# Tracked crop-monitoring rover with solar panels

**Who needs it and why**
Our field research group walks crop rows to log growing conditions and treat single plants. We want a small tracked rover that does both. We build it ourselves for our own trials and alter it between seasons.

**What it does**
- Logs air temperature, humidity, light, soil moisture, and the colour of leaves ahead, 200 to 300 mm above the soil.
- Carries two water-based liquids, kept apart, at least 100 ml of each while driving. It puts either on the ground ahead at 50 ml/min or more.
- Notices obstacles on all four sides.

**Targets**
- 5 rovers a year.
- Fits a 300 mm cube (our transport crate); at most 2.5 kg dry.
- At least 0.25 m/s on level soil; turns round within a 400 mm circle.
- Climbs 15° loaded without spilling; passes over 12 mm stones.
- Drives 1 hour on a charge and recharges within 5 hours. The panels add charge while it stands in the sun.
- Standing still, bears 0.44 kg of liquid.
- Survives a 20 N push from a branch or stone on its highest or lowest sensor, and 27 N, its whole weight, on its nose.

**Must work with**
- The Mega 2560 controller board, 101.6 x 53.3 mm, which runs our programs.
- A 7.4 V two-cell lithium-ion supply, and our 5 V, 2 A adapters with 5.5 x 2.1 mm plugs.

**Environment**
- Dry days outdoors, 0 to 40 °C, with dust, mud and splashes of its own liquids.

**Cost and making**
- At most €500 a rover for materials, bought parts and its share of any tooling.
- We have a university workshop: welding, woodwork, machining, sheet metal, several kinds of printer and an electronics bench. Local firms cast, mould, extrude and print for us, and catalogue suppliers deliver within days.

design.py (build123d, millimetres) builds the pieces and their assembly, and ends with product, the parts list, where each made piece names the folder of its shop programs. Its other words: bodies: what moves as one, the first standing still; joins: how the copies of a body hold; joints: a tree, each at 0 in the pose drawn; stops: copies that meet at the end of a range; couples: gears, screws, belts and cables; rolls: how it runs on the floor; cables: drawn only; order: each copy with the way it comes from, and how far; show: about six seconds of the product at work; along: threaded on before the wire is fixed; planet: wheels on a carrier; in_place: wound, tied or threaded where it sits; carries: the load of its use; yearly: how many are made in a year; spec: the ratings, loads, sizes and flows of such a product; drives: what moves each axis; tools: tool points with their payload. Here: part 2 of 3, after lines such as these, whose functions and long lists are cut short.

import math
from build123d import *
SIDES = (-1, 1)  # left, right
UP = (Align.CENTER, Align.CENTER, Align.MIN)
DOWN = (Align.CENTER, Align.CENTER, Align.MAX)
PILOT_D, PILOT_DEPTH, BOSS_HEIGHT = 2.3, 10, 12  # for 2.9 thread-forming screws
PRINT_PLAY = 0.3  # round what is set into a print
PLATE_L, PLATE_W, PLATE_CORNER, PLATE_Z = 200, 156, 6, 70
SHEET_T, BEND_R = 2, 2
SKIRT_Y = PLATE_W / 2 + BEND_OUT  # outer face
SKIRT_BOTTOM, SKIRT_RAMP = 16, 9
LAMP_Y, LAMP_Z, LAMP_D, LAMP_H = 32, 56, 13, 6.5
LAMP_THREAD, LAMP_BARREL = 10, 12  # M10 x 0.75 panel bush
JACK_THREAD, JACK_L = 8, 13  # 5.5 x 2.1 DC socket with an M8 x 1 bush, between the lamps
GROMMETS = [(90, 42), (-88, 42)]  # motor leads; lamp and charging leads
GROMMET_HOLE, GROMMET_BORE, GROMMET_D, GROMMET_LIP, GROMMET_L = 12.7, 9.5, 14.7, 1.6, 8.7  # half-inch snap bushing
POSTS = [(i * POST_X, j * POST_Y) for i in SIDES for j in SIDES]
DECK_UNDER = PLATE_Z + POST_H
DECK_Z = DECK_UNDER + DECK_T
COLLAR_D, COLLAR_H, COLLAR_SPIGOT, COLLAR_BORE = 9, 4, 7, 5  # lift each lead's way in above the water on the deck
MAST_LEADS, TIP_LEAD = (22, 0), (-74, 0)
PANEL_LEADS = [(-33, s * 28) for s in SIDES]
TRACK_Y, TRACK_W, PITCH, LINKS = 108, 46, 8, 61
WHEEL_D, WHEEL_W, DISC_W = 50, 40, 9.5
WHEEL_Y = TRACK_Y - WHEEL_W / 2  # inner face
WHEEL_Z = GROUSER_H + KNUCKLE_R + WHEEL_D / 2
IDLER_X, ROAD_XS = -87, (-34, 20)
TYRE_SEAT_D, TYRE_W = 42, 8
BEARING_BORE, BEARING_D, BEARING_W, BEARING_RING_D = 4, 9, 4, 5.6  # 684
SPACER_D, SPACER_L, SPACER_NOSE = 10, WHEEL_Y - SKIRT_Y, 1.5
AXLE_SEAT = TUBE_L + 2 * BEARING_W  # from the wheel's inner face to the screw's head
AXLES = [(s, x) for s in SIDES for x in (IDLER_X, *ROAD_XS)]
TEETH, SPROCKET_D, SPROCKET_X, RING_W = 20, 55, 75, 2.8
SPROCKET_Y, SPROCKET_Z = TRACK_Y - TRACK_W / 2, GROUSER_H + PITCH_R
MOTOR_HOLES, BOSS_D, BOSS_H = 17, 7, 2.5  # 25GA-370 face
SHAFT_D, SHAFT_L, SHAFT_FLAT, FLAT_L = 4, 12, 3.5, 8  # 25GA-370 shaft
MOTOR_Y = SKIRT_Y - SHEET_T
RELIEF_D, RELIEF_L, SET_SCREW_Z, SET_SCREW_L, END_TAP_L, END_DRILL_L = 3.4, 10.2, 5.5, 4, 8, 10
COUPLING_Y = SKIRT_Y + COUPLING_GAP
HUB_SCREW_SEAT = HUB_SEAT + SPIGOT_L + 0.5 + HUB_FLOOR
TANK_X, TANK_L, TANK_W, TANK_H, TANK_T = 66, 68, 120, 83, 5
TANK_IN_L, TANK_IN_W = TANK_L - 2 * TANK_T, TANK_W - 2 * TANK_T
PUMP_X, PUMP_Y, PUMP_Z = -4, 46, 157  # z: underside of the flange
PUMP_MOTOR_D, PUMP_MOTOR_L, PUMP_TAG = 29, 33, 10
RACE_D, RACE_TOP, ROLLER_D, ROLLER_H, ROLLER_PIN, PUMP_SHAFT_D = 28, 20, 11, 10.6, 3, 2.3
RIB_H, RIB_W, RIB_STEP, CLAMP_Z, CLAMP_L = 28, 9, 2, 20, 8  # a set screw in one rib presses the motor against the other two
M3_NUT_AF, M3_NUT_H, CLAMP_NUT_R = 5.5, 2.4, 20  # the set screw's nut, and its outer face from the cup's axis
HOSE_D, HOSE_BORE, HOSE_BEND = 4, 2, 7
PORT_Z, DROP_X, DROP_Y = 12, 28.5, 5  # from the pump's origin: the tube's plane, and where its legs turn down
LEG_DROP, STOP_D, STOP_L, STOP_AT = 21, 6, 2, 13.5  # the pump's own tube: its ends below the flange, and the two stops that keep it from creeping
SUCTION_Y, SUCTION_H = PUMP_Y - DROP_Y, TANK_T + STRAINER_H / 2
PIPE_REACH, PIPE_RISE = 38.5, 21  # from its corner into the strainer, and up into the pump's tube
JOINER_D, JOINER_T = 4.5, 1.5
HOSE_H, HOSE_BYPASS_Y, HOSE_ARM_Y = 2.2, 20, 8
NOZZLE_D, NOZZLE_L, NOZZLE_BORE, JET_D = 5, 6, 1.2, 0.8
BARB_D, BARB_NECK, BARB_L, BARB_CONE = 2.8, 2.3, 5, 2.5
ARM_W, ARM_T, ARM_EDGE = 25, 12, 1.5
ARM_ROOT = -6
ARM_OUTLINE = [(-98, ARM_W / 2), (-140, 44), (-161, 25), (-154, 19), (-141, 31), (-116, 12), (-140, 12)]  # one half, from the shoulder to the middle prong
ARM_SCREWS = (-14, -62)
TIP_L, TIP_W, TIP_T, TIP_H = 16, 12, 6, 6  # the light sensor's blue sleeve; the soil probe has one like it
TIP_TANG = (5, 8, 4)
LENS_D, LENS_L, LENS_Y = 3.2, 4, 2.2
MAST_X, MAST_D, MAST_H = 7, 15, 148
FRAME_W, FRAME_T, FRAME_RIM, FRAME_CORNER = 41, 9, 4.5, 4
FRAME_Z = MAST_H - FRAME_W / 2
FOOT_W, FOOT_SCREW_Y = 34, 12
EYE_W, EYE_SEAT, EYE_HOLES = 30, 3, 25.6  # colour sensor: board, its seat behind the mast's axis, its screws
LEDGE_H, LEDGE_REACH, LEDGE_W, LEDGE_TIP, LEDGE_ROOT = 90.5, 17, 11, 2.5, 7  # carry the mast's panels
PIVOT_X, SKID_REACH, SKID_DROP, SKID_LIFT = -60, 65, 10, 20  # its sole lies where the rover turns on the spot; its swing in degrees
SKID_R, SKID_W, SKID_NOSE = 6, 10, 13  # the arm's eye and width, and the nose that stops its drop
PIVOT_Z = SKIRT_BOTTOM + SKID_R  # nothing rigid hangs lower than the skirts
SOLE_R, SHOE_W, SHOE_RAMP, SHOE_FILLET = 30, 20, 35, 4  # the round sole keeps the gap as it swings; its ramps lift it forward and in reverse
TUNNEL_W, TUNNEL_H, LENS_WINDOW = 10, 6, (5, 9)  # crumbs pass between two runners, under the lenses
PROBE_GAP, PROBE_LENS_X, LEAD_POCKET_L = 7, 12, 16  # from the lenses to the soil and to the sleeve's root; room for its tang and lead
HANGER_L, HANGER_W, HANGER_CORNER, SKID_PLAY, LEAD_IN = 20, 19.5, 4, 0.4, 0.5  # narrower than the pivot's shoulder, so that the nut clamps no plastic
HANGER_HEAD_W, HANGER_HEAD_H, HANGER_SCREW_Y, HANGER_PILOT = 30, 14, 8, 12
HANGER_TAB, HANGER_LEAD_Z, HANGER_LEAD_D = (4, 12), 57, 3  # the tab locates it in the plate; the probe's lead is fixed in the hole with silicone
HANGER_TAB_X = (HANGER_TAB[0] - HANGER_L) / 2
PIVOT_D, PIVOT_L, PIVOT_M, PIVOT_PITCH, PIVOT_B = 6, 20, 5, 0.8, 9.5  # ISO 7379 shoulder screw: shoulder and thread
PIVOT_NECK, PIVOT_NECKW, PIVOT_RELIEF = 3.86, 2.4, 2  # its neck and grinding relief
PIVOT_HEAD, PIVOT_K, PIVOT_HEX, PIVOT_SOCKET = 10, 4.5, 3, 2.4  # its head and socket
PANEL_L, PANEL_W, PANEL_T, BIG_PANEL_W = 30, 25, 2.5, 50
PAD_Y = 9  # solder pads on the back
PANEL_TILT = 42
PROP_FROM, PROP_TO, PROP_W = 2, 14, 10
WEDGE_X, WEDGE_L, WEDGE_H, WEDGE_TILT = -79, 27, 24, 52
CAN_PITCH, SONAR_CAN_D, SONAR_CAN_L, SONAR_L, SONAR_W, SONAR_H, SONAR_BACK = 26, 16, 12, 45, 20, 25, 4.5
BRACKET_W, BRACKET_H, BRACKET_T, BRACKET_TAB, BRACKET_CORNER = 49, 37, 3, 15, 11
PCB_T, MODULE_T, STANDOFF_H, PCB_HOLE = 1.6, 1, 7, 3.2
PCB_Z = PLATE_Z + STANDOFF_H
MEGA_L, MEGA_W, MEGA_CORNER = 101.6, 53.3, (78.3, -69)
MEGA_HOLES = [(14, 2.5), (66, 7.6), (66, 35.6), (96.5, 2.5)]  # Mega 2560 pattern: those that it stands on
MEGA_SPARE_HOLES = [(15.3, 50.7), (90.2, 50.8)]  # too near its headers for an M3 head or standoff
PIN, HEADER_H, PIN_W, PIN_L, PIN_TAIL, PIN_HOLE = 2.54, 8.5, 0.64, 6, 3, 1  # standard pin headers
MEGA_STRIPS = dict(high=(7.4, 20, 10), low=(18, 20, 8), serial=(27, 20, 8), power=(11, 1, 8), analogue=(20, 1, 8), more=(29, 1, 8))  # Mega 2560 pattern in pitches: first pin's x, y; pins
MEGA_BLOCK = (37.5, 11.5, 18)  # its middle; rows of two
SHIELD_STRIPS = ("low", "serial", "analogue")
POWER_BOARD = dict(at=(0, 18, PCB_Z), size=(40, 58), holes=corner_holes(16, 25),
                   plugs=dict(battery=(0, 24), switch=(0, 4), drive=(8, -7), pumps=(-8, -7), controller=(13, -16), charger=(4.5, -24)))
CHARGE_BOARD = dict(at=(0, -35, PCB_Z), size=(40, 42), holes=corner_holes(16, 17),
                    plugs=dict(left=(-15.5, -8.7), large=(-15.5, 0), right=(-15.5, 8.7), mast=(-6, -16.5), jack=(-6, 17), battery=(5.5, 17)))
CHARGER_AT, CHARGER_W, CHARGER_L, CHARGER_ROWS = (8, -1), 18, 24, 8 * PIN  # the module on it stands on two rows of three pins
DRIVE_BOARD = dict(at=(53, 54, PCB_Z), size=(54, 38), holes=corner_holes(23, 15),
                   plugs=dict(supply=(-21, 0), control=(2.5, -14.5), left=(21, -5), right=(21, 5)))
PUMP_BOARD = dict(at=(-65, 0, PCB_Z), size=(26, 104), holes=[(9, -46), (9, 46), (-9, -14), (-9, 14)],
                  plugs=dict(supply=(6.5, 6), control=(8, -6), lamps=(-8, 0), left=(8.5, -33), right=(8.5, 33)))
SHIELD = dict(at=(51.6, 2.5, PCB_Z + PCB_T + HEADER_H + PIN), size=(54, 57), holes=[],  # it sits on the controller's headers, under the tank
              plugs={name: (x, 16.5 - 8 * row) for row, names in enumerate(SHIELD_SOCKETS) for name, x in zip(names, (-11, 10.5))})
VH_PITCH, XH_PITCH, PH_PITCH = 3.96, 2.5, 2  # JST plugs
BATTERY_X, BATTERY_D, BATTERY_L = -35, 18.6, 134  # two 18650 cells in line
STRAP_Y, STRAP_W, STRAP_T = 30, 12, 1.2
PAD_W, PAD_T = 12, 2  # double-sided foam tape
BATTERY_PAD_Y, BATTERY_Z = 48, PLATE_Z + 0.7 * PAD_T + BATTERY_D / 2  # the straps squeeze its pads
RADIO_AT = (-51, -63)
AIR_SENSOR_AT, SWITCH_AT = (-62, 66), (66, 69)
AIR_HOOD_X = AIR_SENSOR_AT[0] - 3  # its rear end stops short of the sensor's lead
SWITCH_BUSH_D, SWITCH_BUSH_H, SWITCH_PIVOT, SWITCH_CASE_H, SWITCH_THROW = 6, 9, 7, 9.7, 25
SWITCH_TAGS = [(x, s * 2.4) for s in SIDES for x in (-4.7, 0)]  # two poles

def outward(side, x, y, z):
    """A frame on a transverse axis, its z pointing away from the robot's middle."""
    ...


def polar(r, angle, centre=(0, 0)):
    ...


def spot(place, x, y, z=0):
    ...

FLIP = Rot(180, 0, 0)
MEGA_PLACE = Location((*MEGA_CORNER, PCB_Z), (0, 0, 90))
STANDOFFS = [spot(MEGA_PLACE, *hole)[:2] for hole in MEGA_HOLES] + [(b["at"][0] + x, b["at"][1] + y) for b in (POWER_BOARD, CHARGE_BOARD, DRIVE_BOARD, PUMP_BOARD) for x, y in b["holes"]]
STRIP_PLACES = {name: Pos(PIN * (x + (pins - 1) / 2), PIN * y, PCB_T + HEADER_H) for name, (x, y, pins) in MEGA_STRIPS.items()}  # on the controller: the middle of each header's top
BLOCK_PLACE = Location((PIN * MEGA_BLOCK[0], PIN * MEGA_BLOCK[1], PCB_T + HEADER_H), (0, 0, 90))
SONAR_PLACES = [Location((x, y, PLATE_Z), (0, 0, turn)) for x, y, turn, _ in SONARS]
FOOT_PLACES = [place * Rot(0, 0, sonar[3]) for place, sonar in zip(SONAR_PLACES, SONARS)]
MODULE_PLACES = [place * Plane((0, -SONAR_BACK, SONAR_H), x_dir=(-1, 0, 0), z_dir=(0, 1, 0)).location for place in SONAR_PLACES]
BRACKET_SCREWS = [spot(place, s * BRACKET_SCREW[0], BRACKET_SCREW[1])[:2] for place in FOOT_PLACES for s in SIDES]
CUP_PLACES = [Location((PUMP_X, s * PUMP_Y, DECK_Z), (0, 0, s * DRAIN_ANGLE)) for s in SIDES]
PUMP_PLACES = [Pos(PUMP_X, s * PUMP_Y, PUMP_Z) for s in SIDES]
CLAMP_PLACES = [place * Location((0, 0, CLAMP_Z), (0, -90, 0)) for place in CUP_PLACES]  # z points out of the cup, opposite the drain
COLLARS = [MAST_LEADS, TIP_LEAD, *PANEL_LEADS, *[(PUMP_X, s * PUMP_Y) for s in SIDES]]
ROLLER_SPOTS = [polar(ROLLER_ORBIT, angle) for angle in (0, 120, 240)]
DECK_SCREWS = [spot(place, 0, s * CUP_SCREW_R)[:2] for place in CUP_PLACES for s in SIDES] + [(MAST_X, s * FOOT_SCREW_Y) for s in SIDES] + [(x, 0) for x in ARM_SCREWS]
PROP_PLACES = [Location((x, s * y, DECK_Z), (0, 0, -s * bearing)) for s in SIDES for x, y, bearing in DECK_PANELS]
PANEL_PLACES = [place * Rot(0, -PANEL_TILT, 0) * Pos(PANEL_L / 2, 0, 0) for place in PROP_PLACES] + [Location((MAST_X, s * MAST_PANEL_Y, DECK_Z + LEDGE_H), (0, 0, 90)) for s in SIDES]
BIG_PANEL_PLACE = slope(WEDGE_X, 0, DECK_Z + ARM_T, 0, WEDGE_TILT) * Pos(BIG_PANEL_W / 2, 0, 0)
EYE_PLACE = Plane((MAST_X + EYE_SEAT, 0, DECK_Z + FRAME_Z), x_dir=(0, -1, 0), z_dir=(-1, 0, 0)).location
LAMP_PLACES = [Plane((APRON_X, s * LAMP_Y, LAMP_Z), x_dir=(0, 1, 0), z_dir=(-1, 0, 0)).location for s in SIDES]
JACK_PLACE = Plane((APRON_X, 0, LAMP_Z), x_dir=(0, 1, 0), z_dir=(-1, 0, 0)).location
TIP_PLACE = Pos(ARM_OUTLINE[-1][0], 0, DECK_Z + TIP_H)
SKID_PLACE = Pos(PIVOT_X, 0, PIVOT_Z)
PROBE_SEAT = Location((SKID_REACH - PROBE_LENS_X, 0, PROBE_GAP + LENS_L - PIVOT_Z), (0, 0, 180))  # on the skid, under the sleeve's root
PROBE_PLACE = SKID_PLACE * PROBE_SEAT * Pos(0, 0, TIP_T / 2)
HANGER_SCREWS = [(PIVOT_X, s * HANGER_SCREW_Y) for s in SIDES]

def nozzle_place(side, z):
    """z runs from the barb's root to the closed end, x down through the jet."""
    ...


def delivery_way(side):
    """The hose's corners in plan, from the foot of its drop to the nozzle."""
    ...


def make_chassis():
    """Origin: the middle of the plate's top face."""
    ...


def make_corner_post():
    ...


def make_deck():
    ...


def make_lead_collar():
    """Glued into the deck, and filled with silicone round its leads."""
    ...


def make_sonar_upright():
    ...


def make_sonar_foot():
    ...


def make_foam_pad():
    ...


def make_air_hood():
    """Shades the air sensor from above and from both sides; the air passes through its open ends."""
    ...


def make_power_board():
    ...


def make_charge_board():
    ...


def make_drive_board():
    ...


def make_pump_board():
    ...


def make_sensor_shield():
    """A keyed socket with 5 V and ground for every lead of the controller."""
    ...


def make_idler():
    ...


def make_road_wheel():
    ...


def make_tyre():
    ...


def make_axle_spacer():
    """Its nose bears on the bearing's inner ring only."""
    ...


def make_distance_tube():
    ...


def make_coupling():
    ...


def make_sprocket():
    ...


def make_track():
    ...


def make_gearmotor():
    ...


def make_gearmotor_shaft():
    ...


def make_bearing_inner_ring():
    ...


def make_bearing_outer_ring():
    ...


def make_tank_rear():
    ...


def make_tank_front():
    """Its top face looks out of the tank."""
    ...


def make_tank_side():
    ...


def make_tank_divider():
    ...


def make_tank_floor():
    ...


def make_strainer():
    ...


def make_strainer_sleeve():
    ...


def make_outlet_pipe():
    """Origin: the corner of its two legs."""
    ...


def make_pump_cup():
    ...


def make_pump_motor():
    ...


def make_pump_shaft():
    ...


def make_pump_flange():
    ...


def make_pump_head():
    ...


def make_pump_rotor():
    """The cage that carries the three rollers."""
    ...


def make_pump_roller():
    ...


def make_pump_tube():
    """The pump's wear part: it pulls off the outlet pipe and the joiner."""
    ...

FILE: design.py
def make_hose_joiner():
    """Origin: the top of its collar."""
    barb = [(JOINER_D / 2, 0), (BARB_NECK / 2, 0), (BARB_NECK / 2, BARB_L - BARB_CONE), (BARB_D / 2, BARB_L - BARB_CONE), (BARB_NECK / 2, BARB_L), (NOZZLE_BORE / 2, BARB_L)]
    with BuildPart() as joiner:
        with BuildSketch(Plane.XZ):
            Polygon(*barb, *[(r, -JOINER_T - z) for r, z in reversed(barb)], align=None)
        revolve(axis=Axis.Z)
    return joiner.part


def hose(side):
    """From the joiner down to the deck and under the fork to the nozzle."""
    start = (*delivery_way(side)[0], PUMP_Z - LEG_DROP - JOINER_T)
    with BuildPart() as tube:
        with BuildLine() as way:
            FilletPolyline(start, *[(*corner, DECK_Z + HOSE_H) for corner in delivery_way(side)], radius=HOSE_BEND)
        with BuildSketch(Plane(start)):
            Circle(HOSE_D / 2)
            Circle(HOSE_BORE / 2, mode=Mode.SUBTRACT)
        sweep(path=way.wire())
    return tube.part


def make_left_hose():
    return hose(-1)


def make_right_hose():
    return hose(1)


def make_nozzle():
    """A barb, and a closed head with a jet in its side."""
    bore, floor = NOZZLE_BORE / 2, NOZZLE_L - 2
    with BuildPart() as nozzle:
        with BuildSketch(Plane.XZ):
            Polygon((bore, -BARB_L), (BARB_NECK / 2, -BARB_L), (BARB_D / 2, BARB_CONE - BARB_L), (BARB_NECK / 2, BARB_CONE - BARB_L), (BARB_NECK / 2, 0),
                    (NOZZLE_D / 2, 0), (NOZZLE_D / 2, NOZZLE_L - 0.3), (NOZZLE_D / 2 - 0.3, NOZZLE_L), (0, NOZZLE_L), (0, floor + 0.3 * NOZZLE_BORE), (bore, floor), align=None)
        revolve(axis=Axis.Z)
        with Locations(Location((0, 0, NOZZLE_L / 2), (0, 90, 0))):
            Cylinder(JET_D / 2, NOZZLE_D, align=UP, mode=Mode.SUBTRACT)
    return nozzle.part


# ---------------------------------------------------------------- fork, mast and panel mounts

def make_fork_arm():
    """Origin: on the deck, over the robot's middle."""
    half, groove = [(ARM_ROOT, ARM_W / 2), *ARM_OUTLINE], HOSE_D + PRINT_PLAY
    with BuildPart() as arm:
        with BuildSketch() as outline:
            Polygon(*half, *[(x, -y) for x, y in reversed(half)], align=None)
            fillet([v for v in outline.vertices() if abs(v.Y) == ARM_OUTLINE[1][1] or v.X == ARM_OUTLINE[0][0]], 6)
            fillet([v for v in outline.vertices() if (v.X, abs(v.Y)) in (half[0], *ARM_OUTLINE[2:5], ARM_OUTLINE[6])], 2)
            fillet([v for v in outline.vertices() if (v.X, abs(v.Y)) == ARM_OUTLINE[5]], 0.5)
        extrude(amount=ARM_T)
        fillet(arm.edges().group_by(Axis.Z)[-1], ARM_EDGE)
        for s in SIDES:
            way = delivery_way(s)[2:]
            with BuildLine() as line:
                FilletPolyline(*way, radius=HOSE_BEND)
            with BuildSketch(Plane((*way[0], 0), x_dir=(0, 0, 1), z_dir=Vector(way[1]) - Vector(way[0]))):
                Rectangle(HOSE_H + groove / 2, groove, align=(Align.MIN, Align.CENTER))
            sweep(path=line.wire(), mode=Mode.SUBTRACT)  # the hose's groove
            with Locations(nozzle_place(s, HOSE_H)):
                Box(NOZZLE_D + PRINT_PLAY, NOZZLE_D + PRINT_PLAY, BARB_L + 1, align=DOWN, mode=Mode.SUBTRACT)  # the hose swells on the barb
            with BuildSketch(Plane(nozzle_place(s, HOSE_H))):
                Circle((NOZZLE_D + PRINT_PLAY) / 2)
                Rectangle(NOZZLE_D, NOZZLE_D + PRINT_PLAY, align=(Align.MIN, Align.CENTER))
            extrude(amount=NOZZLE_L + PRINT_PLAY, mode=Mode.SUBTRACT)
        tip, (tang_l, tang_w, tang_t) = ARM_OUTLINE[-1][0], TIP_TANG
        with Locations((tip, 0, TIP_H)):
            Box(2 * (tang_l + PRINT_PLAY), tang_w + PRINT_PLAY, tang_t + PRINT_PLAY, mode=Mode.SUBTRACT)
        with Locations((tip + tang_l, 0, 0)):
            Box(TIP_LEAD[0] + COLLAR_BORE / 2 - tip - tang_l, 4, TIP_H + 2.5, align=(Align.MIN, Align.CENTER, Align.MIN), mode=Mode.SUBTRACT)  # the light sensor's lead
        with Locations(TIP_LEAD):
            Cylinder((COLLAR_D + PRINT_PLAY) / 2, COLLAR_H + PRINT_PLAY, align=UP, mode=Mode.SUBTRACT)
        with Locations(*[(x, 0) for x in ARM_SCREWS]):
            Cylinder(PILOT_D / 2, PILOT_DEPTH, align=UP, mode=Mode.SUBTRACT)
    return arm.part


def make_mast():
    window = FRAME_W - 2 * FRAME_RIM
    with BuildPart() as mast:
        with BuildSketch(Plane((-FRAME_T / 2, 0, FRAME_Z), x_dir=(0, 1, 0), z_dir=(1, 0, 0))):
            RectangleRounded(FRAME_W, FRAME_W, FRAME_CORNER)
            RectangleRounded(window, window, 1, mode=Mode.SUBTRACT)
        extrude(amount=FRAME_T)
        fillet([edge for face in mast.faces().filter_by(Axis.X) for edge in face.outer_wire().edges()], 1.5)
        with BuildSketch(Plane((EYE_SEAT, 0, FRAME_Z), x_dir=(0, 1, 0), z_dir=(1, 0, 0))):  # corner lugs for the colour sensor
            with GridLocations(EYE_HOLES + 1, EYE_HOLES + 1, 2, 2):
                RectangleRounded(6.4, 6.4, 2.5)
            with GridLocations(window - 2, window - 2, 2, 2):
                Rectangle(4, 4)
            with GridLocations(EYE_HOLES, EYE_HOLES, 2, 2):
                Circle(0.85, mode=Mode.SUBTRACT)
        extrude(amount=-5)
        with BuildSketch(Plane.XZ) as post:
            Polygon((0, 0), (MAST_D / 2, 0), (MAST_D / 2, MAST_H - FRAME_W), (FRAME_T / 2 - 0.5, MAST_H - FRAME_W + 3), (0, MAST_H - FRAME_W + 3), align=None)
        revolve(axis=Axis.Z)
        with BuildSketch():
            RectangleRounded(MAST_D + 1, FOOT_W, 3)
        extrude(amount=BOSS_HEIGHT)
        with BuildSketch(Plane.YZ):
            Polygon((-LEDGE_REACH, LEDGE_H), (-LEDGE_REACH, LEDGE_H - LEDGE_TIP), (0, LEDGE_H - LEDGE_ROOT), (LEDGE_REACH, LEDGE_H - LEDGE_TIP), (LEDGE_REACH, LEDGE_H), align=None)
        extrude(amount=LEDGE_W / 2, both=True)
        with GridLocations(0, 2 * FOOT_SCREW_Y, 1, 2):
            Cylinder(PILOT_D / 2, PILOT_DEPTH, align=UP, mode=Mode.SUBTRACT)
    return mast.part


def make_panel_wedge():
    with BuildPart() as wedge:
        with BuildSketch(Plane.XZ) as outline:
            Polygon((0, 0), (WEDGE_L, 0), (WEDGE_H / math.tan(math.radians(WEDGE_TILT)), WEDGE_H), align=None)
            fillet(outline.vertices(), 0.6)
        extrude(amount=ARM_W / 2, both=True)
    return wedge.part


def make_panel_prop():
    rise = math.tan(math.radians(PANEL_TILT))
    with BuildPart() as prop:
        with BuildSketch(Plane.XZ):
            Polygon((PROP_FROM, 0), (PROP_TO, 0), (PROP_TO, PROP_TO * rise), (PROP_FROM, PROP_FROM * rise), align=None)
        extrude(amount=PROP_W / 2, both=True)
    return prop.part


# ---------------------------------------------------------------- soil skid

def make_skid_hanger():
    """Origin: the middle of the pivot. The two ends of the fork's sloping roof are the skid's stops."""
    top, end = PLATE_Z - SHEET_T - PIVOT_Z, HANGER_L / 2
    half = [(HANGER_W / 2, -SKID_R), (HANGER_W / 2, top - HANGER_HEAD_H - (HANGER_HEAD_W - HANGER_W) / 2), (HANGER_HEAD_W / 2, top - HANGER_HEAD_H), (HANGER_HEAD_W / 2, top)]
    stop = lambda swing: (SKID_R + end * math.sin(math.radians(swing))) / math.cos(math.radians(swing))
    with BuildPart() as hanger:
        with BuildSketch(Plane.YZ):
            Polygon(*half, *[(-y, z) for y, z in reversed(half)], align=None)
        extrude(amount=end, both=True)
        chamfer(hanger.edges().filter_by(Axis.Y).group_by(Axis.Z)[0], HANGER_CORNER)
        with BuildSketch(Plane.XZ):
            Polygon((-end, -SKID_R), (end, -SKID_R), (end, stop(SKID_LIFT)), (-end, stop(SKID_DROP)), align=None)
        extrude(amount=SKID_W / 2 + SKID_PLAY, both=True, mode=Mode.SUBTRACT)
        chamfer(hanger.edges().filter_by(Axis.X).group_by(Axis.Z)[0].sort_by(Axis.Y)[1:3], LEAD_IN)
        with Locations((HANGER_TAB_X, 0, top)):
            Box(*HANGER_TAB, SHEET_T, align=UP)
        chamfer(hanger.edges().group_by(Axis.Z)[-1], LEAD_IN)
        with Locations(outward(-1, 0, HANGER_W / 2, 0)):
            CounterSinkHole((PIVOT_D + PRINT_PLAY) / 2, (PIVOT_D + PRINT_PLAY) / 2 + LEAD_IN, counter_sink_angle=90)
        with Locations((0, 0, top)), GridLocations(0, 2 * HANGER_SCREW_Y, 1, 2):
            Cylinder(PILOT_D / 2, HANGER_PILOT, align=DOWN, mode=Mode.SUBTRACT)
        with Locations(Location((0, 0, HANGER_LEAD_Z - PIVOT_Z), (0, 90, 0))):
            Hole(HANGER_LEAD_D / 2)
    return hanger.part


def make_soil_skid():
    """Origin: the middle of the pivot. Black, so that it shades the soil and sends none of the emitter's light back."""
    ramp = math.radians(SHOE_RAMP)
    apex = SOLE_R / math.cos(ramp) - SOLE_R  # where the ramps would meet, under the sole
    shoe = (SKIRT_BOTTOM + apex) / math.tan(ramp)
    with BuildPart() as skid:
        with BuildSketch(Plane.XZ):  # arm
            Circle(SKID_R)
            Polygon((0, -SKID_R), (SKID_REACH, -SKID_R), (SKID_REACH, SKID_R), (-SKID_NOSE, SKID_R), (-SKID_NOSE, SKID_R / 3), polar(SKID_R, 235), align=None)
        extrude(amount=SKID_W / 2, both=True)
        with BuildSketch(Plane.XZ) as outline:  # shoe
            with Locations((SKID_REACH, 0)):
                Polygon((0, -PIVOT_Z - apex), (shoe, -SKID_R), (shoe, SKID_R), (-shoe, SKID_R), (-shoe, -SKID_R), align=None)
            fillet(outline.vertices().sort_by(Axis.Y)[0], SOLE_R)
        extrude(amount=SHOE_W / 2, both=True)
        fillet(skid.edges().filter_by(Axis.Z).group_by(Axis.X)[1].sort_by(Axis.Y)[1:3], SHOE_FILLET)
        with Locations((SKID_REACH, 0, -PIVOT_Z)):
            Box(2 * shoe, TUNNEL_W, TUNNEL_H, align=UP, mode=Mode.SUBTRACT)
            Box(*LENS_WINDOW, PIVOT_Z, align=UP, mode=Mode.SUBTRACT)
        with BuildSketch(Plane(PROBE_SEAT)):  # the probe lies on the pocket's floor and is potted with neutral-cure silicone
            with Locations((-TIP_L / 2, 0)):
                Rectangle(TIP_L + PRINT_PLAY, TIP_W + PRINT_PLAY)
            Rectangle(LEAD_POCKET_L, TIP_TANG[1] + PRINT_PLAY, align=(Align.MIN, Align.CENTER))
        extrude(amount=PIVOT_Z, mode=Mode.SUBTRACT)
        chamfer(skid.faces().sort_by(Axis.Z)[-1].inner_wires()[0].edges(), LEAD_IN)
        with Locations(*[outward(s, 0, SKID_W / 2, 0) for s in SIDES]):
            CounterSinkHole((PIVOT_D + SKID_PLAY) / 2, (PIVOT_D + SKID_PLAY) / 2 + LEAD_IN, counter_sink_angle=90)
    return skid.part


# ---------------------------------------------------------------- bought electrics

def solar_panel(length, width, strips=0):
    with BuildPart() as panel:
        Box(length, width, PANEL_T, align=UP)
        fillet(panel.edges().group_by(Axis.Z)[-1], 1.2)  # the epoxy's meniscus
        if strips:
            with Locations((0, 0, PANEL_T)), GridLocations(0, width / strips, 1, strips - 1):
                Box(length - 4, 0.5, 0.2, mode=Mode.SUBTRACT)  # gaps between the cells
    return panel.part


def make_small_panel():
    return solar_panel(PANEL_L, PANEL_W)


def make_large_panel():
    return solar_panel(BIG_PANEL_W, BIG_PANEL_W, 5)


def make_sonar_board():
    with BuildPart() as board:
        Box(SONAR_L, SONAR_W, PCB_T, align=DOWN)
        with GridLocations(SONAR_L - 4, SONAR_W - 3.5, 2, 2):
            Hole(0.9)
    return board.part


def make_sonar_cans():
    with BuildPart() as cans:
        with GridLocations(CAN_PITCH, 0, 2, 1):
            Cylinder(SONAR_CAN_D / 2, SONAR_CAN_L, align=UP)
            with Locations((0, 0, SONAR_CAN_L)):
                Cylinder(SONAR_CAN_D / 2 - 1.7, 2, align=DOWN, mode=Mode.SUBTRACT)
        chamfer(cans.edges().group_by(Axis.Z)[-1], 0.4)
        with BuildSketch():
            with Locations((0, 7)):
                SlotOverall(10, 3.6)  # crystal
        extrude(amount=2.8)
    return cans.part


def make_sonar_mesh():
    """The black gauze in both cans, and the chips and plug behind the board."""
    with BuildPart() as mesh:
        with Locations((0, 0, SONAR_CAN_L - 2)), GridLocations(CAN_PITCH, 0, 2, 1):
            Cylinder(SONAR_CAN_D / 2 - 1.7, 1, align=UP)
        with Locations((0, 0, -PCB_T)):
            with GridLocations(CAN_PITCH, 0, 2, 1):
                Box(4, 9, 1.5, align=DOWN)
            with Locations((0, 7.5)):
                Box(10.2, 2.6, 14, align=DOWN)
    return mesh.part


def make_colour_sensor_board():
    with BuildPart() as board:
        Box(EYE_W, EYE_W, PCB_T, align=DOWN)
        with GridLocations(EYE_HOLES, EYE_HOLES, 2, 2):
            Hole(1.2)
    return board.part


def make_colour_sensor_hood():
    with BuildPart() as hood:
        Cylinder(11, 15, align=UP)
        with Locations((0, 0, 2)):
            Cylinder(10, 15, align=UP, mode=Mode.SUBTRACT)
        with Locations((0, -4, -PCB_T)), GridLocations(EYE_HOLES, 0, 2, 1):
            Box(2.6, 10.2, 13, align=DOWN)  # headers with their plugs
    return hood.part


def make_colour_sensor_lamps():
    with BuildPart() as lamps:
        with Locations((0, 0, 17)), GridLocations(18, 18, 2, 2):
            Cylinder(2.5, 8.6, align=UP)
        fillet(lamps.edges().group_by(Axis.Z)[-1], 2.2)
        with GridLocations(18, 18, 2, 2):
            Cylinder(1.2, 17, align=UP)  # sleeved legs
    return lamps.part


def sleeved_sensor():
    with BuildPart() as sensor:
        with BuildSketch(Plane.YZ):
            RectangleRounded(TIP_W, TIP_T, 2)
        extrude(amount=-TIP_L)
        Box(*TIP_TANG, align=(Align.MIN, Align.CENTER, Align.CENTER))
    return sensor.part


def make_soil_probe():
    return sleeved_sensor()


def make_soil_probe_lenses():
    """Emitter and photodiode look down. The soil is read with the emitter on and off, and the difference taken."""
    with BuildPart() as lenses:
        with Locations((-PROBE_LENS_X, 0, -TIP_T / 2)), GridLocations(0, 2 * LENS_Y, 1, 2):
            Cylinder(LENS_D / 2, LENS_L, align=DOWN)
        fillet(lenses.edges().group_by(Axis.Z)[0], 1.4)
    return lenses.part


def make_light_sensor():
    return sleeved_sensor()


def make_light_sensor_lens():
    with BuildPart() as lens:
        with Locations((2.5 - TIP_L, LENS_Y, TIP_T / 2)):
            Cylinder(LENS_D / 2, LENS_L, align=UP)
        fillet(lens.edges().group_by(Axis.Z)[-1], 1.4)
    return lens.part


def make_controller_board():
    with BuildPart() as board:
        Box(MEGA_L, MEGA_W, PCB_T, align=Align.MIN)
        with Locations(*MEGA_HOLES, *MEGA_SPARE_HOLES):
            Hole(PCB_HOLE / 2)
    return board.part


def make_controller_parts():
    with BuildPart() as parts:
        for place, pins, rows in [(STRIP_PLACES[name], pins, 1) for name, (_, _, pins) in MEGA_STRIPS.items()] + [(BLOCK_PLACE, MEGA_BLOCK[2], 2)]:
            with Locations(place):
                Box(pins * PIN, rows * PIN, HEADER_H, align=DOWN)
                with GridLocations(PIN, PIN, pins, rows):
                    Box(PIN_W - 0.04, PIN_W - 0.04, PIN_L + 0.5, align=DOWN, mode=Mode.SUBTRACT)  # sprung contacts
        for x, y, size in [(-2, 3.3, (12.8, 9, 11)), (46, 20, (14, 14, 1.2)), (17, 32, (5, 5, 1)), (5, 15, (6.5, 3.5, 1.6))]:  # power jack, chips
            with Locations((x, y, PCB_T)):
                Box(*size, align=Align.MIN)
        with Locations(Location((-2, 7.8, PCB_T + 6.5), (0, 90, 0))):
            Cylinder(3.2, 9, align=UP, mode=Mode.SUBTRACT)
    return parts.part


def make_controller_metal():
    with BuildPart() as metal:
        with Locations((-6.3, 32, PCB_T)):
            Box(16, 12, 11, align=Align.MIN)  # USB-B socket
            with Locations((0, 1.8, 1.6)):
                Box(8.5, 8.4, 7.8, align=Align.MIN, mode=Mode.SUBTRACT)
            with Locations((0.5, 3.2, 4)):
                Box(8, 5.6, 3, align=Align.MIN)
        with Locations((18, 10, PCB_T), (25, 10, PCB_T)):
            Cylinder(3.1, 5.5, align=UP)  # capacitors
        with Locations((14, 24, PCB_T)):
            Box(11, 4.5, 3.5, align=Align.MIN)  # crystal
        with Locations((6.3, 49.5, PCB_T)):
            Box(6, 6, 2.5, align=UP)  # reset button
            Cylinder(1.5, 3.5, align=UP)
    return metal.part


def pin_header(pins, rows):
    """Origin: the middle of the body's underside."""
    with BuildPart() as header:
        Box(pins * PIN, rows * PIN, PIN, align=UP)
        with Locations((0, 0, -PIN_L)), GridLocations(PIN, PIN, pins, rows):
            Box(PIN_W, PIN_W, PIN_L + PIN + PIN_TAIL, align=UP)
    return header.part


def make_pin_strip():
    return pin_header(MEGA_STRIPS["low"][2], 1)


def make_pin_block():
    return pin_header(MEGA_BLOCK[2], 2)


def module(length, width, part):
    with BuildPart() as board:
        Box(length, width, MODULE_T, align=UP)
        with Locations((0, 0, MODULE_T)):
            Box(*part, align=UP)
    return board.part


def make_charger_module():
    """Origin: under its headers, on the charge board."""
    with BuildPart() as charger:
        with GridLocations(0, CHARGER_ROWS, 1, 2):
            Box(3 * PIN, PIN, PIN, align=UP)
        with GridLocations(PIN, CHARGER_ROWS, 3, 2):
            Box(PIN_W, PIN_W, PIN_TAIL, align=DOWN)
        with Locations((0, 0, PIN)):
            Box(CHARGER_W, CHARGER_L, MODULE_T, align=UP)
        for y, height in ((-3, 2), (3, 1)):  # coil, chip
            with Locations((0, y, PIN + MODULE_T)):
                Box(4, 4, height, align=UP)
    return charger.part


def make_radio():
    return module(13, 27, (8, 14, 1.2))


def make_air_sensor():
    return module(28, 13, (15.5, 12, 5.5))


def make_battery():
    with BuildPart() as battery:
        Cylinder(BATTERY_D / 2, BATTERY_L)
        fillet(battery.edges().filter_by(GeomType.CIRCLE), 1.5)
    return battery.part


def make_battery_strap():
    """Origin on the battery's axis; it passes under the plate."""
    r, drop = BATTERY_D / 2, BATTERY_Z - PLATE_Z + SHEET_T
    with BuildPart() as strap:
        with BuildSketch(Plane.XZ):
            for grow, mode in ((STRAP_T, Mode.ADD), (0, Mode.SUBTRACT)):
                Circle(r + grow, mode=mode)
                Rectangle(2 * (r + grow), drop + grow, align=(Align.CENTER, Align.MAX), mode=mode)
        extrude(amount=STRAP_W / 2, both=True)
    return strap.part


def make_switch_bush():
    with BuildPart() as bush:
        Box(13.2, 12.2, 0.6, align=DOWN)
        Cylinder(SWITCH_BUSH_D / 2, SWITCH_BUSH_H, align=UP)
        with Locations((0, 0, SWITCH_PIVOT - 2.3)):
            Cylinder(2.25, SWITCH_BUSH_H, align=UP, mode=Mode.SUBTRACT)
    return bush.part


def make_switch_case():
    with BuildPart() as case:
        with Locations((0, 0, -0.6)):
            Box(12.8, 11.8, SWITCH_CASE_H - 0.6, align=DOWN)
        with Locations(*[(x, y, -SWITCH_CASE_H) for x, y in SWITCH_TAGS]):
            Box(0.8, 2, 4.2, align=DOWN)  # terminals
    return case.part


def make_switch_lever():
    with BuildPart() as lever:
        with Locations(Location((0, 0, SWITCH_PIVOT), (0, -SWITCH_THROW / 2, 0))):
            Sphere(2.2)
            Cone(1, 1.5, 11, align=UP)
            with Locations((0, 0, 11)):
                Sphere(1.5)
    return lever.part


def make_lamp_bezel():
    with BuildPart() as bezel:
        with BuildSketch(Plane.XZ):
            Polygon((0, -LAMP_BARREL), (LAMP_THREAD / 2, -LAMP_BARREL), (LAMP_THREAD / 2, 0), (LAMP_D / 2, 0), (LAMP_D / 2, 2), (LAMP_D / 2 - 0.7, LAMP_H),
                    (LAMP_D / 2 - 1.5, LAMP_H), (3, 1), (0, 1), align=None)
        revolve(axis=Axis.Z)
    return bezel.part


def make_lamp_lens():
    with BuildPart() as lens:
        with Locations((0, 0, 1)):
            Cylinder(2.5, LAMP_H - 1, align=UP)
        fillet(lens.edges().group_by(Axis.Z)[-1], 2.2)
    return lens.part


def make_charge_socket():
    with BuildPart() as socket:
        with BuildSketch(Plane.XZ):
            Polygon((0, -JACK_L), (3.25, -JACK_L), (3.25, -8), (JACK_THREAD / 2, -8), (JACK_THREAD / 2, 0), (5, 0), (5, 2), (2.85, 2), (2.85, -9), (1.05, -9), (1.05, 1), (0, 1), align=None)
        revolve(axis=Axis.Z)
    return socket.part


def make_grommet():
    """A nylon snap bushing; two fingers catch under the plate."""
    r, bore, under = GROMMET_HOLE / 2 - 0.05, GROMMET_BORE / 2, -SHEET_T - 0.1
    with BuildPart() as grommet:
        with BuildSketch(Plane.XZ):
            Polygon((bore, GROMMET_LIP - 0.6), (bore + 0.6, GROMMET_LIP), (GROMMET_D / 2 - 0.5, GROMMET_LIP), (GROMMET_D / 2, GROMMET_LIP - 0.5), (GROMMET_D / 2, 0), (r, 0),
                    (r, 1 - GROMMET_L), (r - 0.7, -GROMMET_L), (bore, -GROMMET_L), align=None)
        revolve(axis=Axis.Z)
        with GridLocations(2 * r, 0, 2, 1):
            Box(4, 4.5, GROMMET_L - 2, align=DOWN, mode=Mode.SUBTRACT)  # windows
        with BuildSketch(Plane.XZ):
            for s in SIDES:
                Polygon(*[(s * x, z) for x, z in ((r - 0.7, -0.5), (r - 0.15, -0.5), (r - 0.15, under), (r + 0.45, under), (r - 0.15, 2 - GROMMET_L), (r - 0.7, 2 - GROMMET_L))][::s], align=None)
        extrude(amount=1.25, both=True)
    return grommet.part

# ---------------------------------------------------------------- fasteners

def screw(d, length, head_d, head_h, crown, key=None):
    """A screw with a hexagon socket of that key, or a cross recess."""
    with BuildPart() as part:
        Cylinder(head_d / 2, head_h, align=UP)
        fillet(part.edges().group_by(Axis.Z)[-1], crown)
        Cylinder(d / 2, length, align=DOWN)
        chamfer(part.edges().group_by(Axis.Z)[0], 0.12 * d)
        with BuildSketch(Plane.XY.offset(head_h)):
            if key:
                RegularPolygon(key / 2, 6, major_radius=False)
            else:
                Rectangle(d, d / 4)
                Rectangle(d / 4, d)
        extrude(amount=-0.55 * head_h, mode=Mode.SUBTRACT)
    return part.part


def make_button_screw(length):
    return screw(3, length, 5.7, 1.65, 1.4, key=2)


def make_pivot_screw():
    down = (Align.CENTER, Align.CENTER, Align.MAX)
    with BuildPart() as screw:
        with Locations((0, 0, PIVOT_L + PIVOT_K)):
            Cylinder(PIVOT_HEAD / 2, PIVOT_K, align=down)
        chamfer(screw.edges().group_by(Axis.Z)[-1], 0.04 * PIVOT_HEAD)
        with BuildSketch(Plane.XY.offset(PIVOT_L + PIVOT_K)):
            RegularPolygon(PIVOT_HEX / 2, 6, major_radius=False)
        extrude(amount=-PIVOT_SOCKET, mode=Mode.SUBTRACT)
        with Locations((0, 0, PIVOT_L)):
            Cylinder(0.47 * PIVOT_D, PIVOT_RELIEF, align=down)
        with Locations((0, 0, PIVOT_L - PIVOT_RELIEF)):
            Cylinder(PIVOT_D / 2, PIVOT_L - PIVOT_RELIEF, align=down)  # the ground shoulder
        chamfer(screw.edges().group_by(Axis.Z)[0], 0.03 * PIVOT_D)
        Cylinder(PIVOT_NECK / 2, PIVOT_NECKW, align=down)
        with Locations((0, 0, -PIVOT_NECKW)):
            Cylinder(PIVOT_M / 2, PIVOT_B - PIVOT_NECKW, align=down)  # the thread, at its major diameter
        chamfer(screw.edges().group_by(Axis.Z)[0], 0.6 * PIVOT_PITCH)
    return screw.part


def make_set_screw(length):
    with BuildPart() as part:
        Cylinder(1.5, length, align=DOWN)
        chamfer(part.edges().group_by(Axis.Z)[0], 0.36)
        with BuildSketch():
            RegularPolygon(0.75, 6, major_radius=False)
        extrude(amount=-1.5, mode=Mode.SUBTRACT)
    return part.part


def make_thumb_screw():
    with BuildPart() as part:
        with Locations((0, 0, 6.5)):
            Cylinder(5, 3.5, align=UP)
        chamfer(part.edges().filter_by(GeomType.CIRCLE), 0.6)
        with Locations((0, 0, 6.5)), PolarLocations(5, 24):
            Box(0.5, 0.5, 3.5, rotation=(0, 0, 45), align=UP, mode=Mode.SUBTRACT)  # knurl
        Cylinder(2.5, 6.5, align=UP)
        Cylinder(3.5, 1.5, align=UP)
        Cylinder(1.5, 10, align=DOWN)
    return part.part


def nut(d, across_flats, height, collar=0):
    with BuildPart() as part:
        with BuildSketch():
            RegularPolygon(across_flats / 2, 6, major_radius=False)
        extrude(amount=height)
        if collar:
            Cylinder(0.47 * across_flats, height + collar, align=UP)
        Hole(d / 2)
    return part.part


def washer(bore, d, thickness):
    with BuildPart() as part:
        Cylinder(d / 2, thickness, align=UP)
        Hole(bore / 2)
    return part.part


M3_WASHER_T, M4_WASHER_T, M5_WASHER_T, PANEL_NUT_H = 0.8, 0.8, 1, 2

if __name__ == "__main__":
    post, idler, road_wheel, tyre, spacer, tube = make_corner_post(), make_idler(), make_road_wheel(), make_tyre(), make_axle_spacer(), make_distance_tube()
    coupling, sprocket, track, gearmotor, gearmotor_shaft = make_coupling(), make_sprocket(), make_track(), make_gearmotor(), make_gearmotor_shaft()
    inner_ring, outer_ring = make_bearing_inner_ring(), make_bearing_outer_ring()
    upright, foot, sonar_board, sonar_cans, sonar_mesh = make_sonar_upright(), make_sonar_foot(), make_sonar_board(), make_sonar_cans(), make_sonar_mesh()
    tank_side, strainer, cup, nozzle, prop, small_panel = make_tank_side(), make_strainer(), make_pump_cup(), make_nozzle(), make_panel_prop(), make_small_panel()
    pump_motor, pump_shaft, pump_flange, pump_head = make_pump_motor(), make_pump_shaft(), make_pump_flange(), make_pump_head()
    pump_rotor, pump_roller, pump_tube, pipe, joiner = make_pump_rotor(), make_pump_roller(), make_pump_tube(), make_outlet_pipe(), make_hose_joiner()
    sleeve, collar, pin_strip, clamp_screw, clamp_nut = make_strainer_sleeve(), make_lead_collar(), make_pin_strip(), make_set_screw(CLAMP_L), nut(3, M3_NUT_AF, M3_NUT_H)
    pad, strap, grommet, lamp_bezel, lamp_lens, lamp_nut = make_foam_pad(), make_battery_strap(), make_grommet(), make_lamp_bezel(), make_lamp_lens(), nut(LAMP_THREAD, 13, PANEL_NUT_H)
    short_screw, long_screw, board_screw = make_button_screw(5), make_button_screw(10), screw(3, 5, 5.6, 2.4, 1.3)
    axle_screw, hub_screw, set_screw, thumb_screw = screw(4, 50, 7, 4, 0.4, key=3), screw(3, 10, 5.5, 3, 0.3, key=2.5), make_set_screw(SET_SCREW_L), make_thumb_screw()
    deck_screw, sensor_screw = screw(2.9, 13, 5.5, 2.4, 1), screw(2.2, 6.5, 4.2, 1.8, 0.7)
    standoff, m3_nut, locknut = nut(3, M3_NUT_AF, STANDOFF_H), nut(3, M3_NUT_AF, M3_NUT_H, collar=1.6), nut(4, 7, 3.2, collar=1.8)
    m3_washer, m4_washer = washer(3.2, 9, M3_WASHER_T), washer(4.3, 9, M4_WASHER_T)

    under, tank_z = PLATE_Z - SHEET_T, DECK_Z + TANK_H / 2
    wheels = [outward(s, x, WHEEL_Y, WHEEL_Z) for s, x in AXLES]
    road_wheels = [place for place, (_, x) in zip(wheels, AXLES) if x != IDLER_X]
    bearings = [place * Pos(0, 0, z) for place in wheels for z in (0, AXLE_SEAT - BEARING_W)]
    drive = lambda y: [outward(s, SPROCKET_X, y, SPROCKET_Z) for s in SIDES]
    across = lambda s: Plane((TANK_X + s * TANK_IN_L / 2, 0, tank_z), x_dir=(0, s, 0), z_dir=(s, 0, 0)).location
    along = lambda y: Plane((TANK_X, y, tank_z), x_dir=(1, 0, 0), z_dir=(0, -1, 0)).location
    switch, pivot = Pos(*SWITCH_AT, DECK_UNDER), outward(-1, PIVOT_X, HANGER_W / 2 - PIVOT_L, PIVOT_Z)

    assembly = Compound(children=[
        Pos(0, 0, PLATE_Z) * make_chassis(),  # Chassis-1
        *[Pos(x, y, PLATE_Z) * post for x, y in POSTS],  # Corner post
        *[Pos(x, y, under) * FLIP * long_screw for x, y in POSTS],  # Post screw
        *[Pos(x, y, PLATE_Z) * grommet for x, y in GROMMETS],  # Grommet
        *[place * lamp_bezel for place in LAMP_PLACES],  # Lamp bezel
        *[place * lamp_lens for place in LAMP_PLACES],  # Lamp lens
        *[place * Pos(0, 0, -SHEET_T) * FLIP * lamp_nut for place in LAMP_PLACES],  # Lamp nut
        JACK_PLACE * make_charge_socket(),  # Charge socket-1
        JACK_PLACE * Pos(0, 0, -SHEET_T) * FLIP * nut(JACK_THREAD, 13, 4),  # Socket nut-1
        *[place * gearmotor for place in drive(MOTOR_Y)],  # Gearmotor
        *[place * gearmotor_shaft for place in drive(MOTOR_Y)],  # Gearmotor shaft
        *[place * Pos(s * MOTOR_HOLES / 2, 0, 0) * short_screw for place in drive(SKIRT_Y) for s in SIDES],  # Motor screw
        *[place * coupling for place in drive(COUPLING_Y)],  # Coupling
        *[place * Pos(SHAFT_FLAT - SHAFT_D / 2 + SET_SCREW_L, 0, SET_SCREW_Z) * Rot(0, 90, 0) * set_screw for place in drive(COUPLING_Y)],  # Set screw
        *[place * sprocket for place in drive(SPROCKET_Y)],  # Sprocket
        *[place * m3_washer for place in drive(SPROCKET_Y + HUB_SCREW_SEAT)],  # Hub washer
        *[place * hub_screw for place in drive(SPROCKET_Y + HUB_SCREW_SEAT + M3_WASHER_T)],  # Hub screw
        *[outward(s, IDLER_X, WHEEL_Y, WHEEL_Z) * idler for s in SIDES],  # Idler
        *[place * road_wheel for place in road_wheels],  # Road wheel
        *[place * Pos(0, 0, z) * tyre for place in road_wheels for z in (0, WHEEL_W - TYRE_W)],  # Tyre
        *[place * inner_ring for place in bearings],  # Bearing inner ring
        *[place * outer_ring for place in bearings],  # Bearing outer ring
        *[place * Pos(0, 0, BEARING_W) * tube for place in wheels],  # Distance tube
        *[place * Pos(0, 0, -SPACER_L) * spacer for place in wheels],  # Axle spacer
        *[place * Pos(0, 0, AXLE_SEAT) * axle_screw for place in wheels],  # Axle screw
        *[outward(s, x, MOTOR_Y, WHEEL_Z) * FLIP * m4_washer for s, x in AXLES],  # Axle washer
        *[outward(s, x, MOTOR_Y - M4_WASHER_T, WHEEL_Z) * FLIP * locknut for s, x in AXLES],  # Axle nut
        *[Location((0, s * TRACK_Y, 0), (90, 0, 0)) * track for s in SIDES],  # Track
        *[place * foot for place in FOOT_PLACES],  # Sonar foot
        *[place * Location((0, BRACKET_T / 2, 0), (90, 0, 0)) * upright for place in SONAR_PLACES],  # Sonar upright
        *[Pos(x, y, PLATE_Z + BRACKET_T) * long_screw for x, y in BRACKET_SCREWS],  # Bracket screw
        *[Pos(x, y, under) * FLIP * m3_nut for x, y in BRACKET_SCREWS],  # Bracket nut
        *[place * sonar_board for place in MODULE_PLACES[:3]],  # Sonar board
        *[place * sonar_cans for place in MODULE_PLACES[:3]],  # Sonar cans
        *[place * sonar_mesh for place in MODULE_PLACES[:3]],  # Sonar gauze and plug
        MODULE_PLACES[3] * sonar_board,  # Front sonar board-1
        MODULE_PLACES[3] * sonar_cans,  # Front sonar cans-1
        MODULE_PLACES[3] * sonar_mesh,  # Front sonar gauze and plug-1
        *[Pos(x, y, PLATE_Z) * standoff for x, y in STANDOFFS],  # Standoff
        *[Pos(x, y, under) * FLIP * short_screw for x, y in STANDOFFS],  # Standoff screw
        *[Pos(x, y, PCB_Z + PCB_T) * board_screw for x, y in STANDOFFS],  # Board screw
        MEGA_PLACE * make_controller_board(),  # Controller board-1
        MEGA_PLACE * make_controller_parts(),  # Controller headers-1
        MEGA_PLACE * make_controller_metal(),  # Controller USB socket-1
        Pos(*SHIELD["at"]) * make_sensor_shield(),  # Sensor shield-1
        *[MEGA_PLACE * STRIP_PLACES[name] * pin_strip for name in SHIELD_STRIPS],  # Pin strip
        MEGA_PLACE * BLOCK_PLACE * make_pin_block(),  # Pin block-1
        Pos(*POWER_BOARD["at"]) * make_power_board(),  # Power board-1
        Pos(*CHARGE_BOARD["at"]) * make_charge_board(),  # Charge board-1
        Pos(*CHARGE_BOARD["at"]) * Pos(*CHARGER_AT, PCB_T) * make_charger_module(),  # Charger module-1
        Pos(*DRIVE_BOARD["at"]) * make_drive_board(),  # Drive board-1
        Pos(*PUMP_BOARD["at"]) * make_pump_board(),  # Pump board-1
        Location((BATTERY_X, 0, BATTERY_Z), (90, 0, 0)) * make_battery(),  # Battery-1
        *[Pos(BATTERY_X, s * STRAP_Y, BATTERY_Z) * strap for s in SIDES],  # Battery strap
        *[Pos(at) * pad for at in ((*RADIO_AT, PLATE_Z), (*AIR_SENSOR_AT, PLATE_Z), *[(BATTERY_X, s * BATTERY_PAD_Y, PLATE_Z) for s in SIDES])],  # Foam pad
        Pos(*RADIO_AT, PLATE_Z + PAD_T) * make_radio(),  # Radio-1
        Pos(*AIR_SENSOR_AT, PLATE_Z + PAD_T) * make_air_sensor(),  # Air sensor-1
        Pos(AIR_HOOD_X, AIR_SENSOR_AT[1], PLATE_Z) * make_air_hood(),  # Air hood-1
        Pos(0, 0, DECK_UNDER) * make_deck(),  # Deck-1
        *[Pos(x, y, DECK_Z) * collar for x, y in COLLARS],  # Lead collar
        *[Pos(x, y, DECK_Z) * thumb_screw for x, y in POSTS],  # Thumb screw
        *[Pos(x, y, DECK_UNDER) * FLIP * deck_screw for x, y in DECK_SCREWS],  # Deck screw
        switch * make_switch_bush(),  # Switch bush-1
        switch * make_switch_case(),  # Switch case-1
        switch * make_switch_lever(),  # Switch lever-1
        Pos(*SWITCH_AT, DECK_Z) * nut(SWITCH_BUSH_D, 8, PANEL_NUT_H),  # Switch nut-1
        Pos(TANK_X, 0, DECK_Z) * make_tank_floor(),  # Tank floor-1
        across(-1) * make_tank_front(),  # Tank front-1
        across(1) * make_tank_rear(),  # Tank rear-1
        along(TANK_T / 2) * make_tank_divider(),  # Tank divider-1
        *[along(y) * tank_side for y in (-TANK_IN_W / 2, TANK_W / 2)],  # Tank side
        *[Pos(TANK_X, s * SUCTION_Y, DECK_Z + TANK_T) * strainer for s in SIDES],  # Strainer
        *[Pos(PUMP_X + DROP_X, s * SUCTION_Y, DECK_Z + SUCTION_H) * pipe for s in SIDES],  # Outlet pipe
        *[Location((PUMP_X + DROP_X + PIPE_REACH, s * SUCTION_Y, DECK_Z + SUCTION_H), (0, 90, 0)) * sleeve for s in SIDES],  # Strainer sleeve
        *[place * cup for place in CUP_PLACES],  # Pump cup
        *[place * Pos(0, 0, CLAMP_NUT_R - M3_NUT_H) * clamp_nut for place in CLAMP_PLACES],  # Clamp nut
        *[place * Pos(0, 0, PUMP_MOTOR_D / 2 + CLAMP_L) * clamp_screw for place in CLAMP_PLACES],  # Clamp screw
        *[place * pump_motor for place in PUMP_PLACES],  # Pump motor
        *[place * pump_shaft for place in PUMP_PLACES],  # Pump shaft
        *[place * pump_flange for place in PUMP_PLACES],  # Pump flange
        *[place * pump_head for place in PUMP_PLACES],  # Pump head
        *[place * pump_rotor for place in PUMP_PLACES],  # Pump rotor
        *[place * Pos(x, y, PORT_Z) * pump_roller for place in PUMP_PLACES for x, y in ROLLER_SPOTS],  # Pump roller
        *[place * pump_tube for place in PUMP_PLACES],  # Pump tube
        *[Pos(*delivery_way(s)[0], PUMP_Z - LEG_DROP) * joiner for s in SIDES],  # Hose joiner
        Pos(0, 0, 0) * make_left_hose(),  # Left hose-1
        Pos(0, 0, 0) * make_right_hose(),  # Right hose-1
        Pos(0, 0, DECK_Z) * make_fork_arm(),  # Fork arm-1
        *[nozzle_place(s, DECK_Z + HOSE_H) * nozzle for s in SIDES],  # Nozzle
        TIP_PLACE * make_light_sensor(),  # Light sensor-1
        TIP_PLACE * make_light_sensor_lens(),  # Light sensor lens-1
        SKID_PLACE * make_skid_hanger(),  # Skid hanger-1
        *[Pos(x, y, PLATE_Z) * deck_screw for x, y in HANGER_SCREWS],  # Hanger screw
        pivot * make_pivot_screw(),  # Pivot screw-1
        pivot * FLIP * washer(5.3, 10, M5_WASHER_T),  # Pivot washer-1
        pivot * Pos(0, 0, -M5_WASHER_T) * FLIP * nut(PIVOT_M, 8, 4.7, collar=1.5),  # Pivot nut-1
        SKID_PLACE * make_soil_skid(),  # Soil skid-1
        PROBE_PLACE * make_soil_probe(),  # Soil probe-1
        PROBE_PLACE * make_soil_probe_lenses(),  # Soil probe lenses-1
        Pos(MAST_X, 0, DECK_Z) * make_mast(),  # Mast-1
        EYE_PLACE * make_colour_sensor_board(),  # Colour sensor board-1
        EYE_PLACE * make_colour_sensor_hood(),  # Colour sensor hood-1
        EYE_PLACE * make_colour_sensor_lamps(),  # Colour sensor lamps-1
        *[EYE_PLACE * Pos(i * EYE_HOLES / 2, j * EYE_HOLES / 2, -PCB_T) * FLIP * sensor_screw for i in SIDES for j in SIDES],  # Sensor screw
        Pos(WEDGE_X, 0, DECK_Z + ARM_T) * make_panel_wedge(),  # Panel wedge-1
        BIG_PANEL_PLACE * make_large_panel(),  # Large solar panel-1
        *[place * prop for place in PROP_PLACES],  # Panel prop
        *[place * small_panel for place in PANEL_PLACES],  # Small solar panel
    ])


# ---------------------------------------------------------------- the product

def copies(name, *numbers):
    return [f"{name}-{n}" for n in numbers]


def every(name, count):
    return copies(name, *range(1, count + 1))


def put(names, way=(0, 0, 1), travel=20):
    return {"put": names, "from": list(way), "travel": travel}


def made(folder, material, finish, **more):
    return {"folder": folder, "material": material, "finish": finish, **more}


def bought(name, material, finish, grams, **more):
    return {"bought": name, "material": material, "finish": finish, "grams": grams, **more}


def thread(male, d, pitch, start, end):
    return {"male": male, "d": d, "pitch": pitch, "from": list(start), "to": list(end)}


def hinge(name, at, axis, on="frame", **more):
    return {"name": name, "type": "hinge", "on": on, "moves": name, "at": list(at), "axis": list(axis), **more}


def lead(d, colour, *points, on_skid=0):
    """A cable on the frame through these points; so many of the first ride on the soil skid."""
    points = [Vector(p) for p in points]
    ways = [((p - a).normalized() if p != a else Vector()) + ((b - p).normalized() if b != p else Vector()) for a, p, b in zip(points[:1] + points, points, points[1:] + points[-1:])]
    return {"d": d, "finish": f"{colour} plastic", "through": [["soil skid" if k < on_skid else "frame", list(p), list(way.normalized())] for k, (p, way) in enumerate(zip(points, ways))]}


def pair(d, apart, *points, ends=None):
    """Red and black side by side; they part at the end if the terminals lie wider."""
    return [lead(d, colour, *[Vector(p) + Vector(apart) * s for p in points], *([ends[s > 0]] if ends else [])) for colour, s in (("red", -1), ("black", 1))]


def plug(board, name, rise=0, aside=0):
    x, y = board["plugs"][name]
    return tuple(Vector(board["at"]) + Vector(x + aside, y, PCB_T + rise))


def into(board, name, rise=9, aside=0):
    """The last two points of a lead, straight down into its socket."""
    return [plug(board, name, rise, aside), plug(board, name, 0, aside)]


def out_of(board, name, rise=9, aside=0):
    return into(board, name, rise, aside)[::-1]


def panel_pole(group, pad):
    """Down into the plus (-1) or minus (1) pole of a panel group's socket."""
    return [Vector(p) + (ALONG_X if group == "mast" else ALONG_Y) * pad for p in into(CHARGE_BOARD, group)]


def through_collar(at, k, count):
    """The way of the k-th of so many leads down through a collar."""
    x, y = polar(COLLAR_BORE / 2 - 0.9, 360 * k / count, at)
    return [(x, y, DECK_Z + COLLAR_H + 1), (x, y, DECK_Z), (x, y, DECK_UNDER - 1)]


def down_the_mast(k):
    """The way of the k-th lead, close along the post and through the deck."""
    post, hole = polar(MAST_D / 2 + 1, 45 + 9 * k, (MAST_X, 0)), through_collar(MAST_LEADS, k, 8)
    return [(*post, DECK_Z + 66), (*post, DECK_Z + 45), (*post, DECK_Z + 26), (hole[0][0] - 2, hole[0][1] + 3, DECK_Z + 15), *hole]


def panel_pad(k, side, drop=0):
    return spot(PANEL_PLACES[k], 8 if k < 4 else 0, side * PAD_Y, -drop)


def deck_panel_lead(k, pad):
    """From a pad of the k-th panel through its side's collar to the charge board."""
    side, n = SIDES[k // 2], 2 * (k % 2) + (pad > 0)
    hole = through_collar(PANEL_LEADS[k // 2], n, 5)
    above = Vector(hole[0]) + Vector(-5, 2 * side, 4) if k % 2 == 0 else Vector(hole[0]) + Vector(-1, 5 * side, 4)
    below = [(-27, -34, 102), (-19, -41, 96)] if side < 0 else [(-32, 20, 102), (-26, -8, 99), (-18, -22, 95)]
    return lead(1, POLES[pad], panel_pad(k, pad), panel_pad(k, pad, 5), above, *hole, *[(x, y, z + 1.1 * n) for x, y, z in below], *panel_pole(NAMES[side], pad))


GEARMOTOR = "gear motor 25GA-370, 7.4 V, 45:1, 160 rpm, 0.2 N m, stall 2 A"
PUMP = "peristaltic pump with DC motor and three rollers, 7.4 V, 4 W, 65 ml/min, with its two-stop silicone tube 2 x 4"
SONAR = "ultrasonic module HC-SR04, 5 V, with plug"
FRONT_SONAR = "multi-echo ultrasonic module, I2C, 5 V, with plug"  # it lists every echo, and the controller drops the fork's, which all come from within 70
CONTROLLER = "controller board Mega 2560, 5 V"
COLOUR_SENSOR = "colour sensor module TCS3200, 5 V, with four white LEDs and plugs"
PROBE = "near-infrared reflectance sensor, 5 V, switched 940 nm emitter, analogue output, sleeved"  # it reads from 1 to 15
LIGHT_SENSOR = "light sensor BH1750, 5 V, sleeved, with a clear dome"
SWITCH = "sealed toggle switch M6, IP67, on-off, DPST, 5 A 28 V DC a pole"
LAMP = "panel lamp 10 mm, white LED, 6 to 12 V DC"
NAMES = dict(zip(SIDES, ("left", "right")))
POLES = dict(zip(SIDES, ("red", "black")))  # a panel's plus is its pad -1
WHEELS = [f"{NAMES[s]} {name}" for s in SIDES for name in ("idler", "front wheel", "rear wheel")]
WHEEL_COPIES = ["Idler-1", "Road wheel-1", "Road wheel-2", "Idler-2", "Road wheel-3", "Road wheel-4"]
TYRES = {f"Road wheel-{n}": copies("Tyre", 2 * n - 1, 2 * n) for n in range(1, 5)}
TANK_WALLS = ["Tank front-1", "Tank rear-1", "Tank divider-1", "Tank side-1", "Tank side-2"]
HOSES = ["Left hose-1", "Right hose-1"]
SONAR_UNITS = [[f"{unit} {part}-{n}" for part in ("board", "cans", "gauze and plug")] for unit, n in (("Sonar", 1), ("Sonar", 2), ("Sonar", 3), ("Front sonar", 1))]
SHIELD_PINS = [*every("Pin strip", len(SHIELD_STRIPS)), "Pin block-1"]
PUMP_RATIO = 1 + (PUMP_SHAFT_D + 2 * ROLLER_D) / PUMP_SHAFT_D  # the rollers are the planets of a friction gear
ROLLER_RATIO = -(PUMP_SHAFT_D + 2 * ROLLER_D) / ROLLER_D
ALONG_X, ALONG_Y = Vector(XH_PITCH / 2, 0), Vector(0, XH_PITCH / 2)  # half the pitch of a two-pole XH plug


def wheel_steps(k):
    side, wheel = AXLES[k][0], WHEEL_COPIES[k]
    out, inward = (0, side, 0), (0, -side, 0)
    bearing = lambda n: [f"Bearing inner ring-{n}", f"Bearing outer ring-{n}"]
    tyres = [put([tyre], way, 10) for tyre, way in zip(TYRES.get(wheel, []), (inward, out))]
    return [{"group": WHEELS[k], "steps": [{"put": [wheel]}, put(bearing(2 * k + 1), inward, 6), put([f"Distance tube-{k + 1}"], out, 40), put(bearing(2 * k + 2), out, 14), *tyres,
                                           put([f"Axle screw-{k + 1}"], out, 60), put([f"Axle spacer-{k + 1}"], inward, 20)]},
            put(["@" + WHEELS[k]], out, 15), put([f"Axle washer-{k + 1}"], inward, 12), put([f"Axle nut-{k + 1}"], inward, 12)]
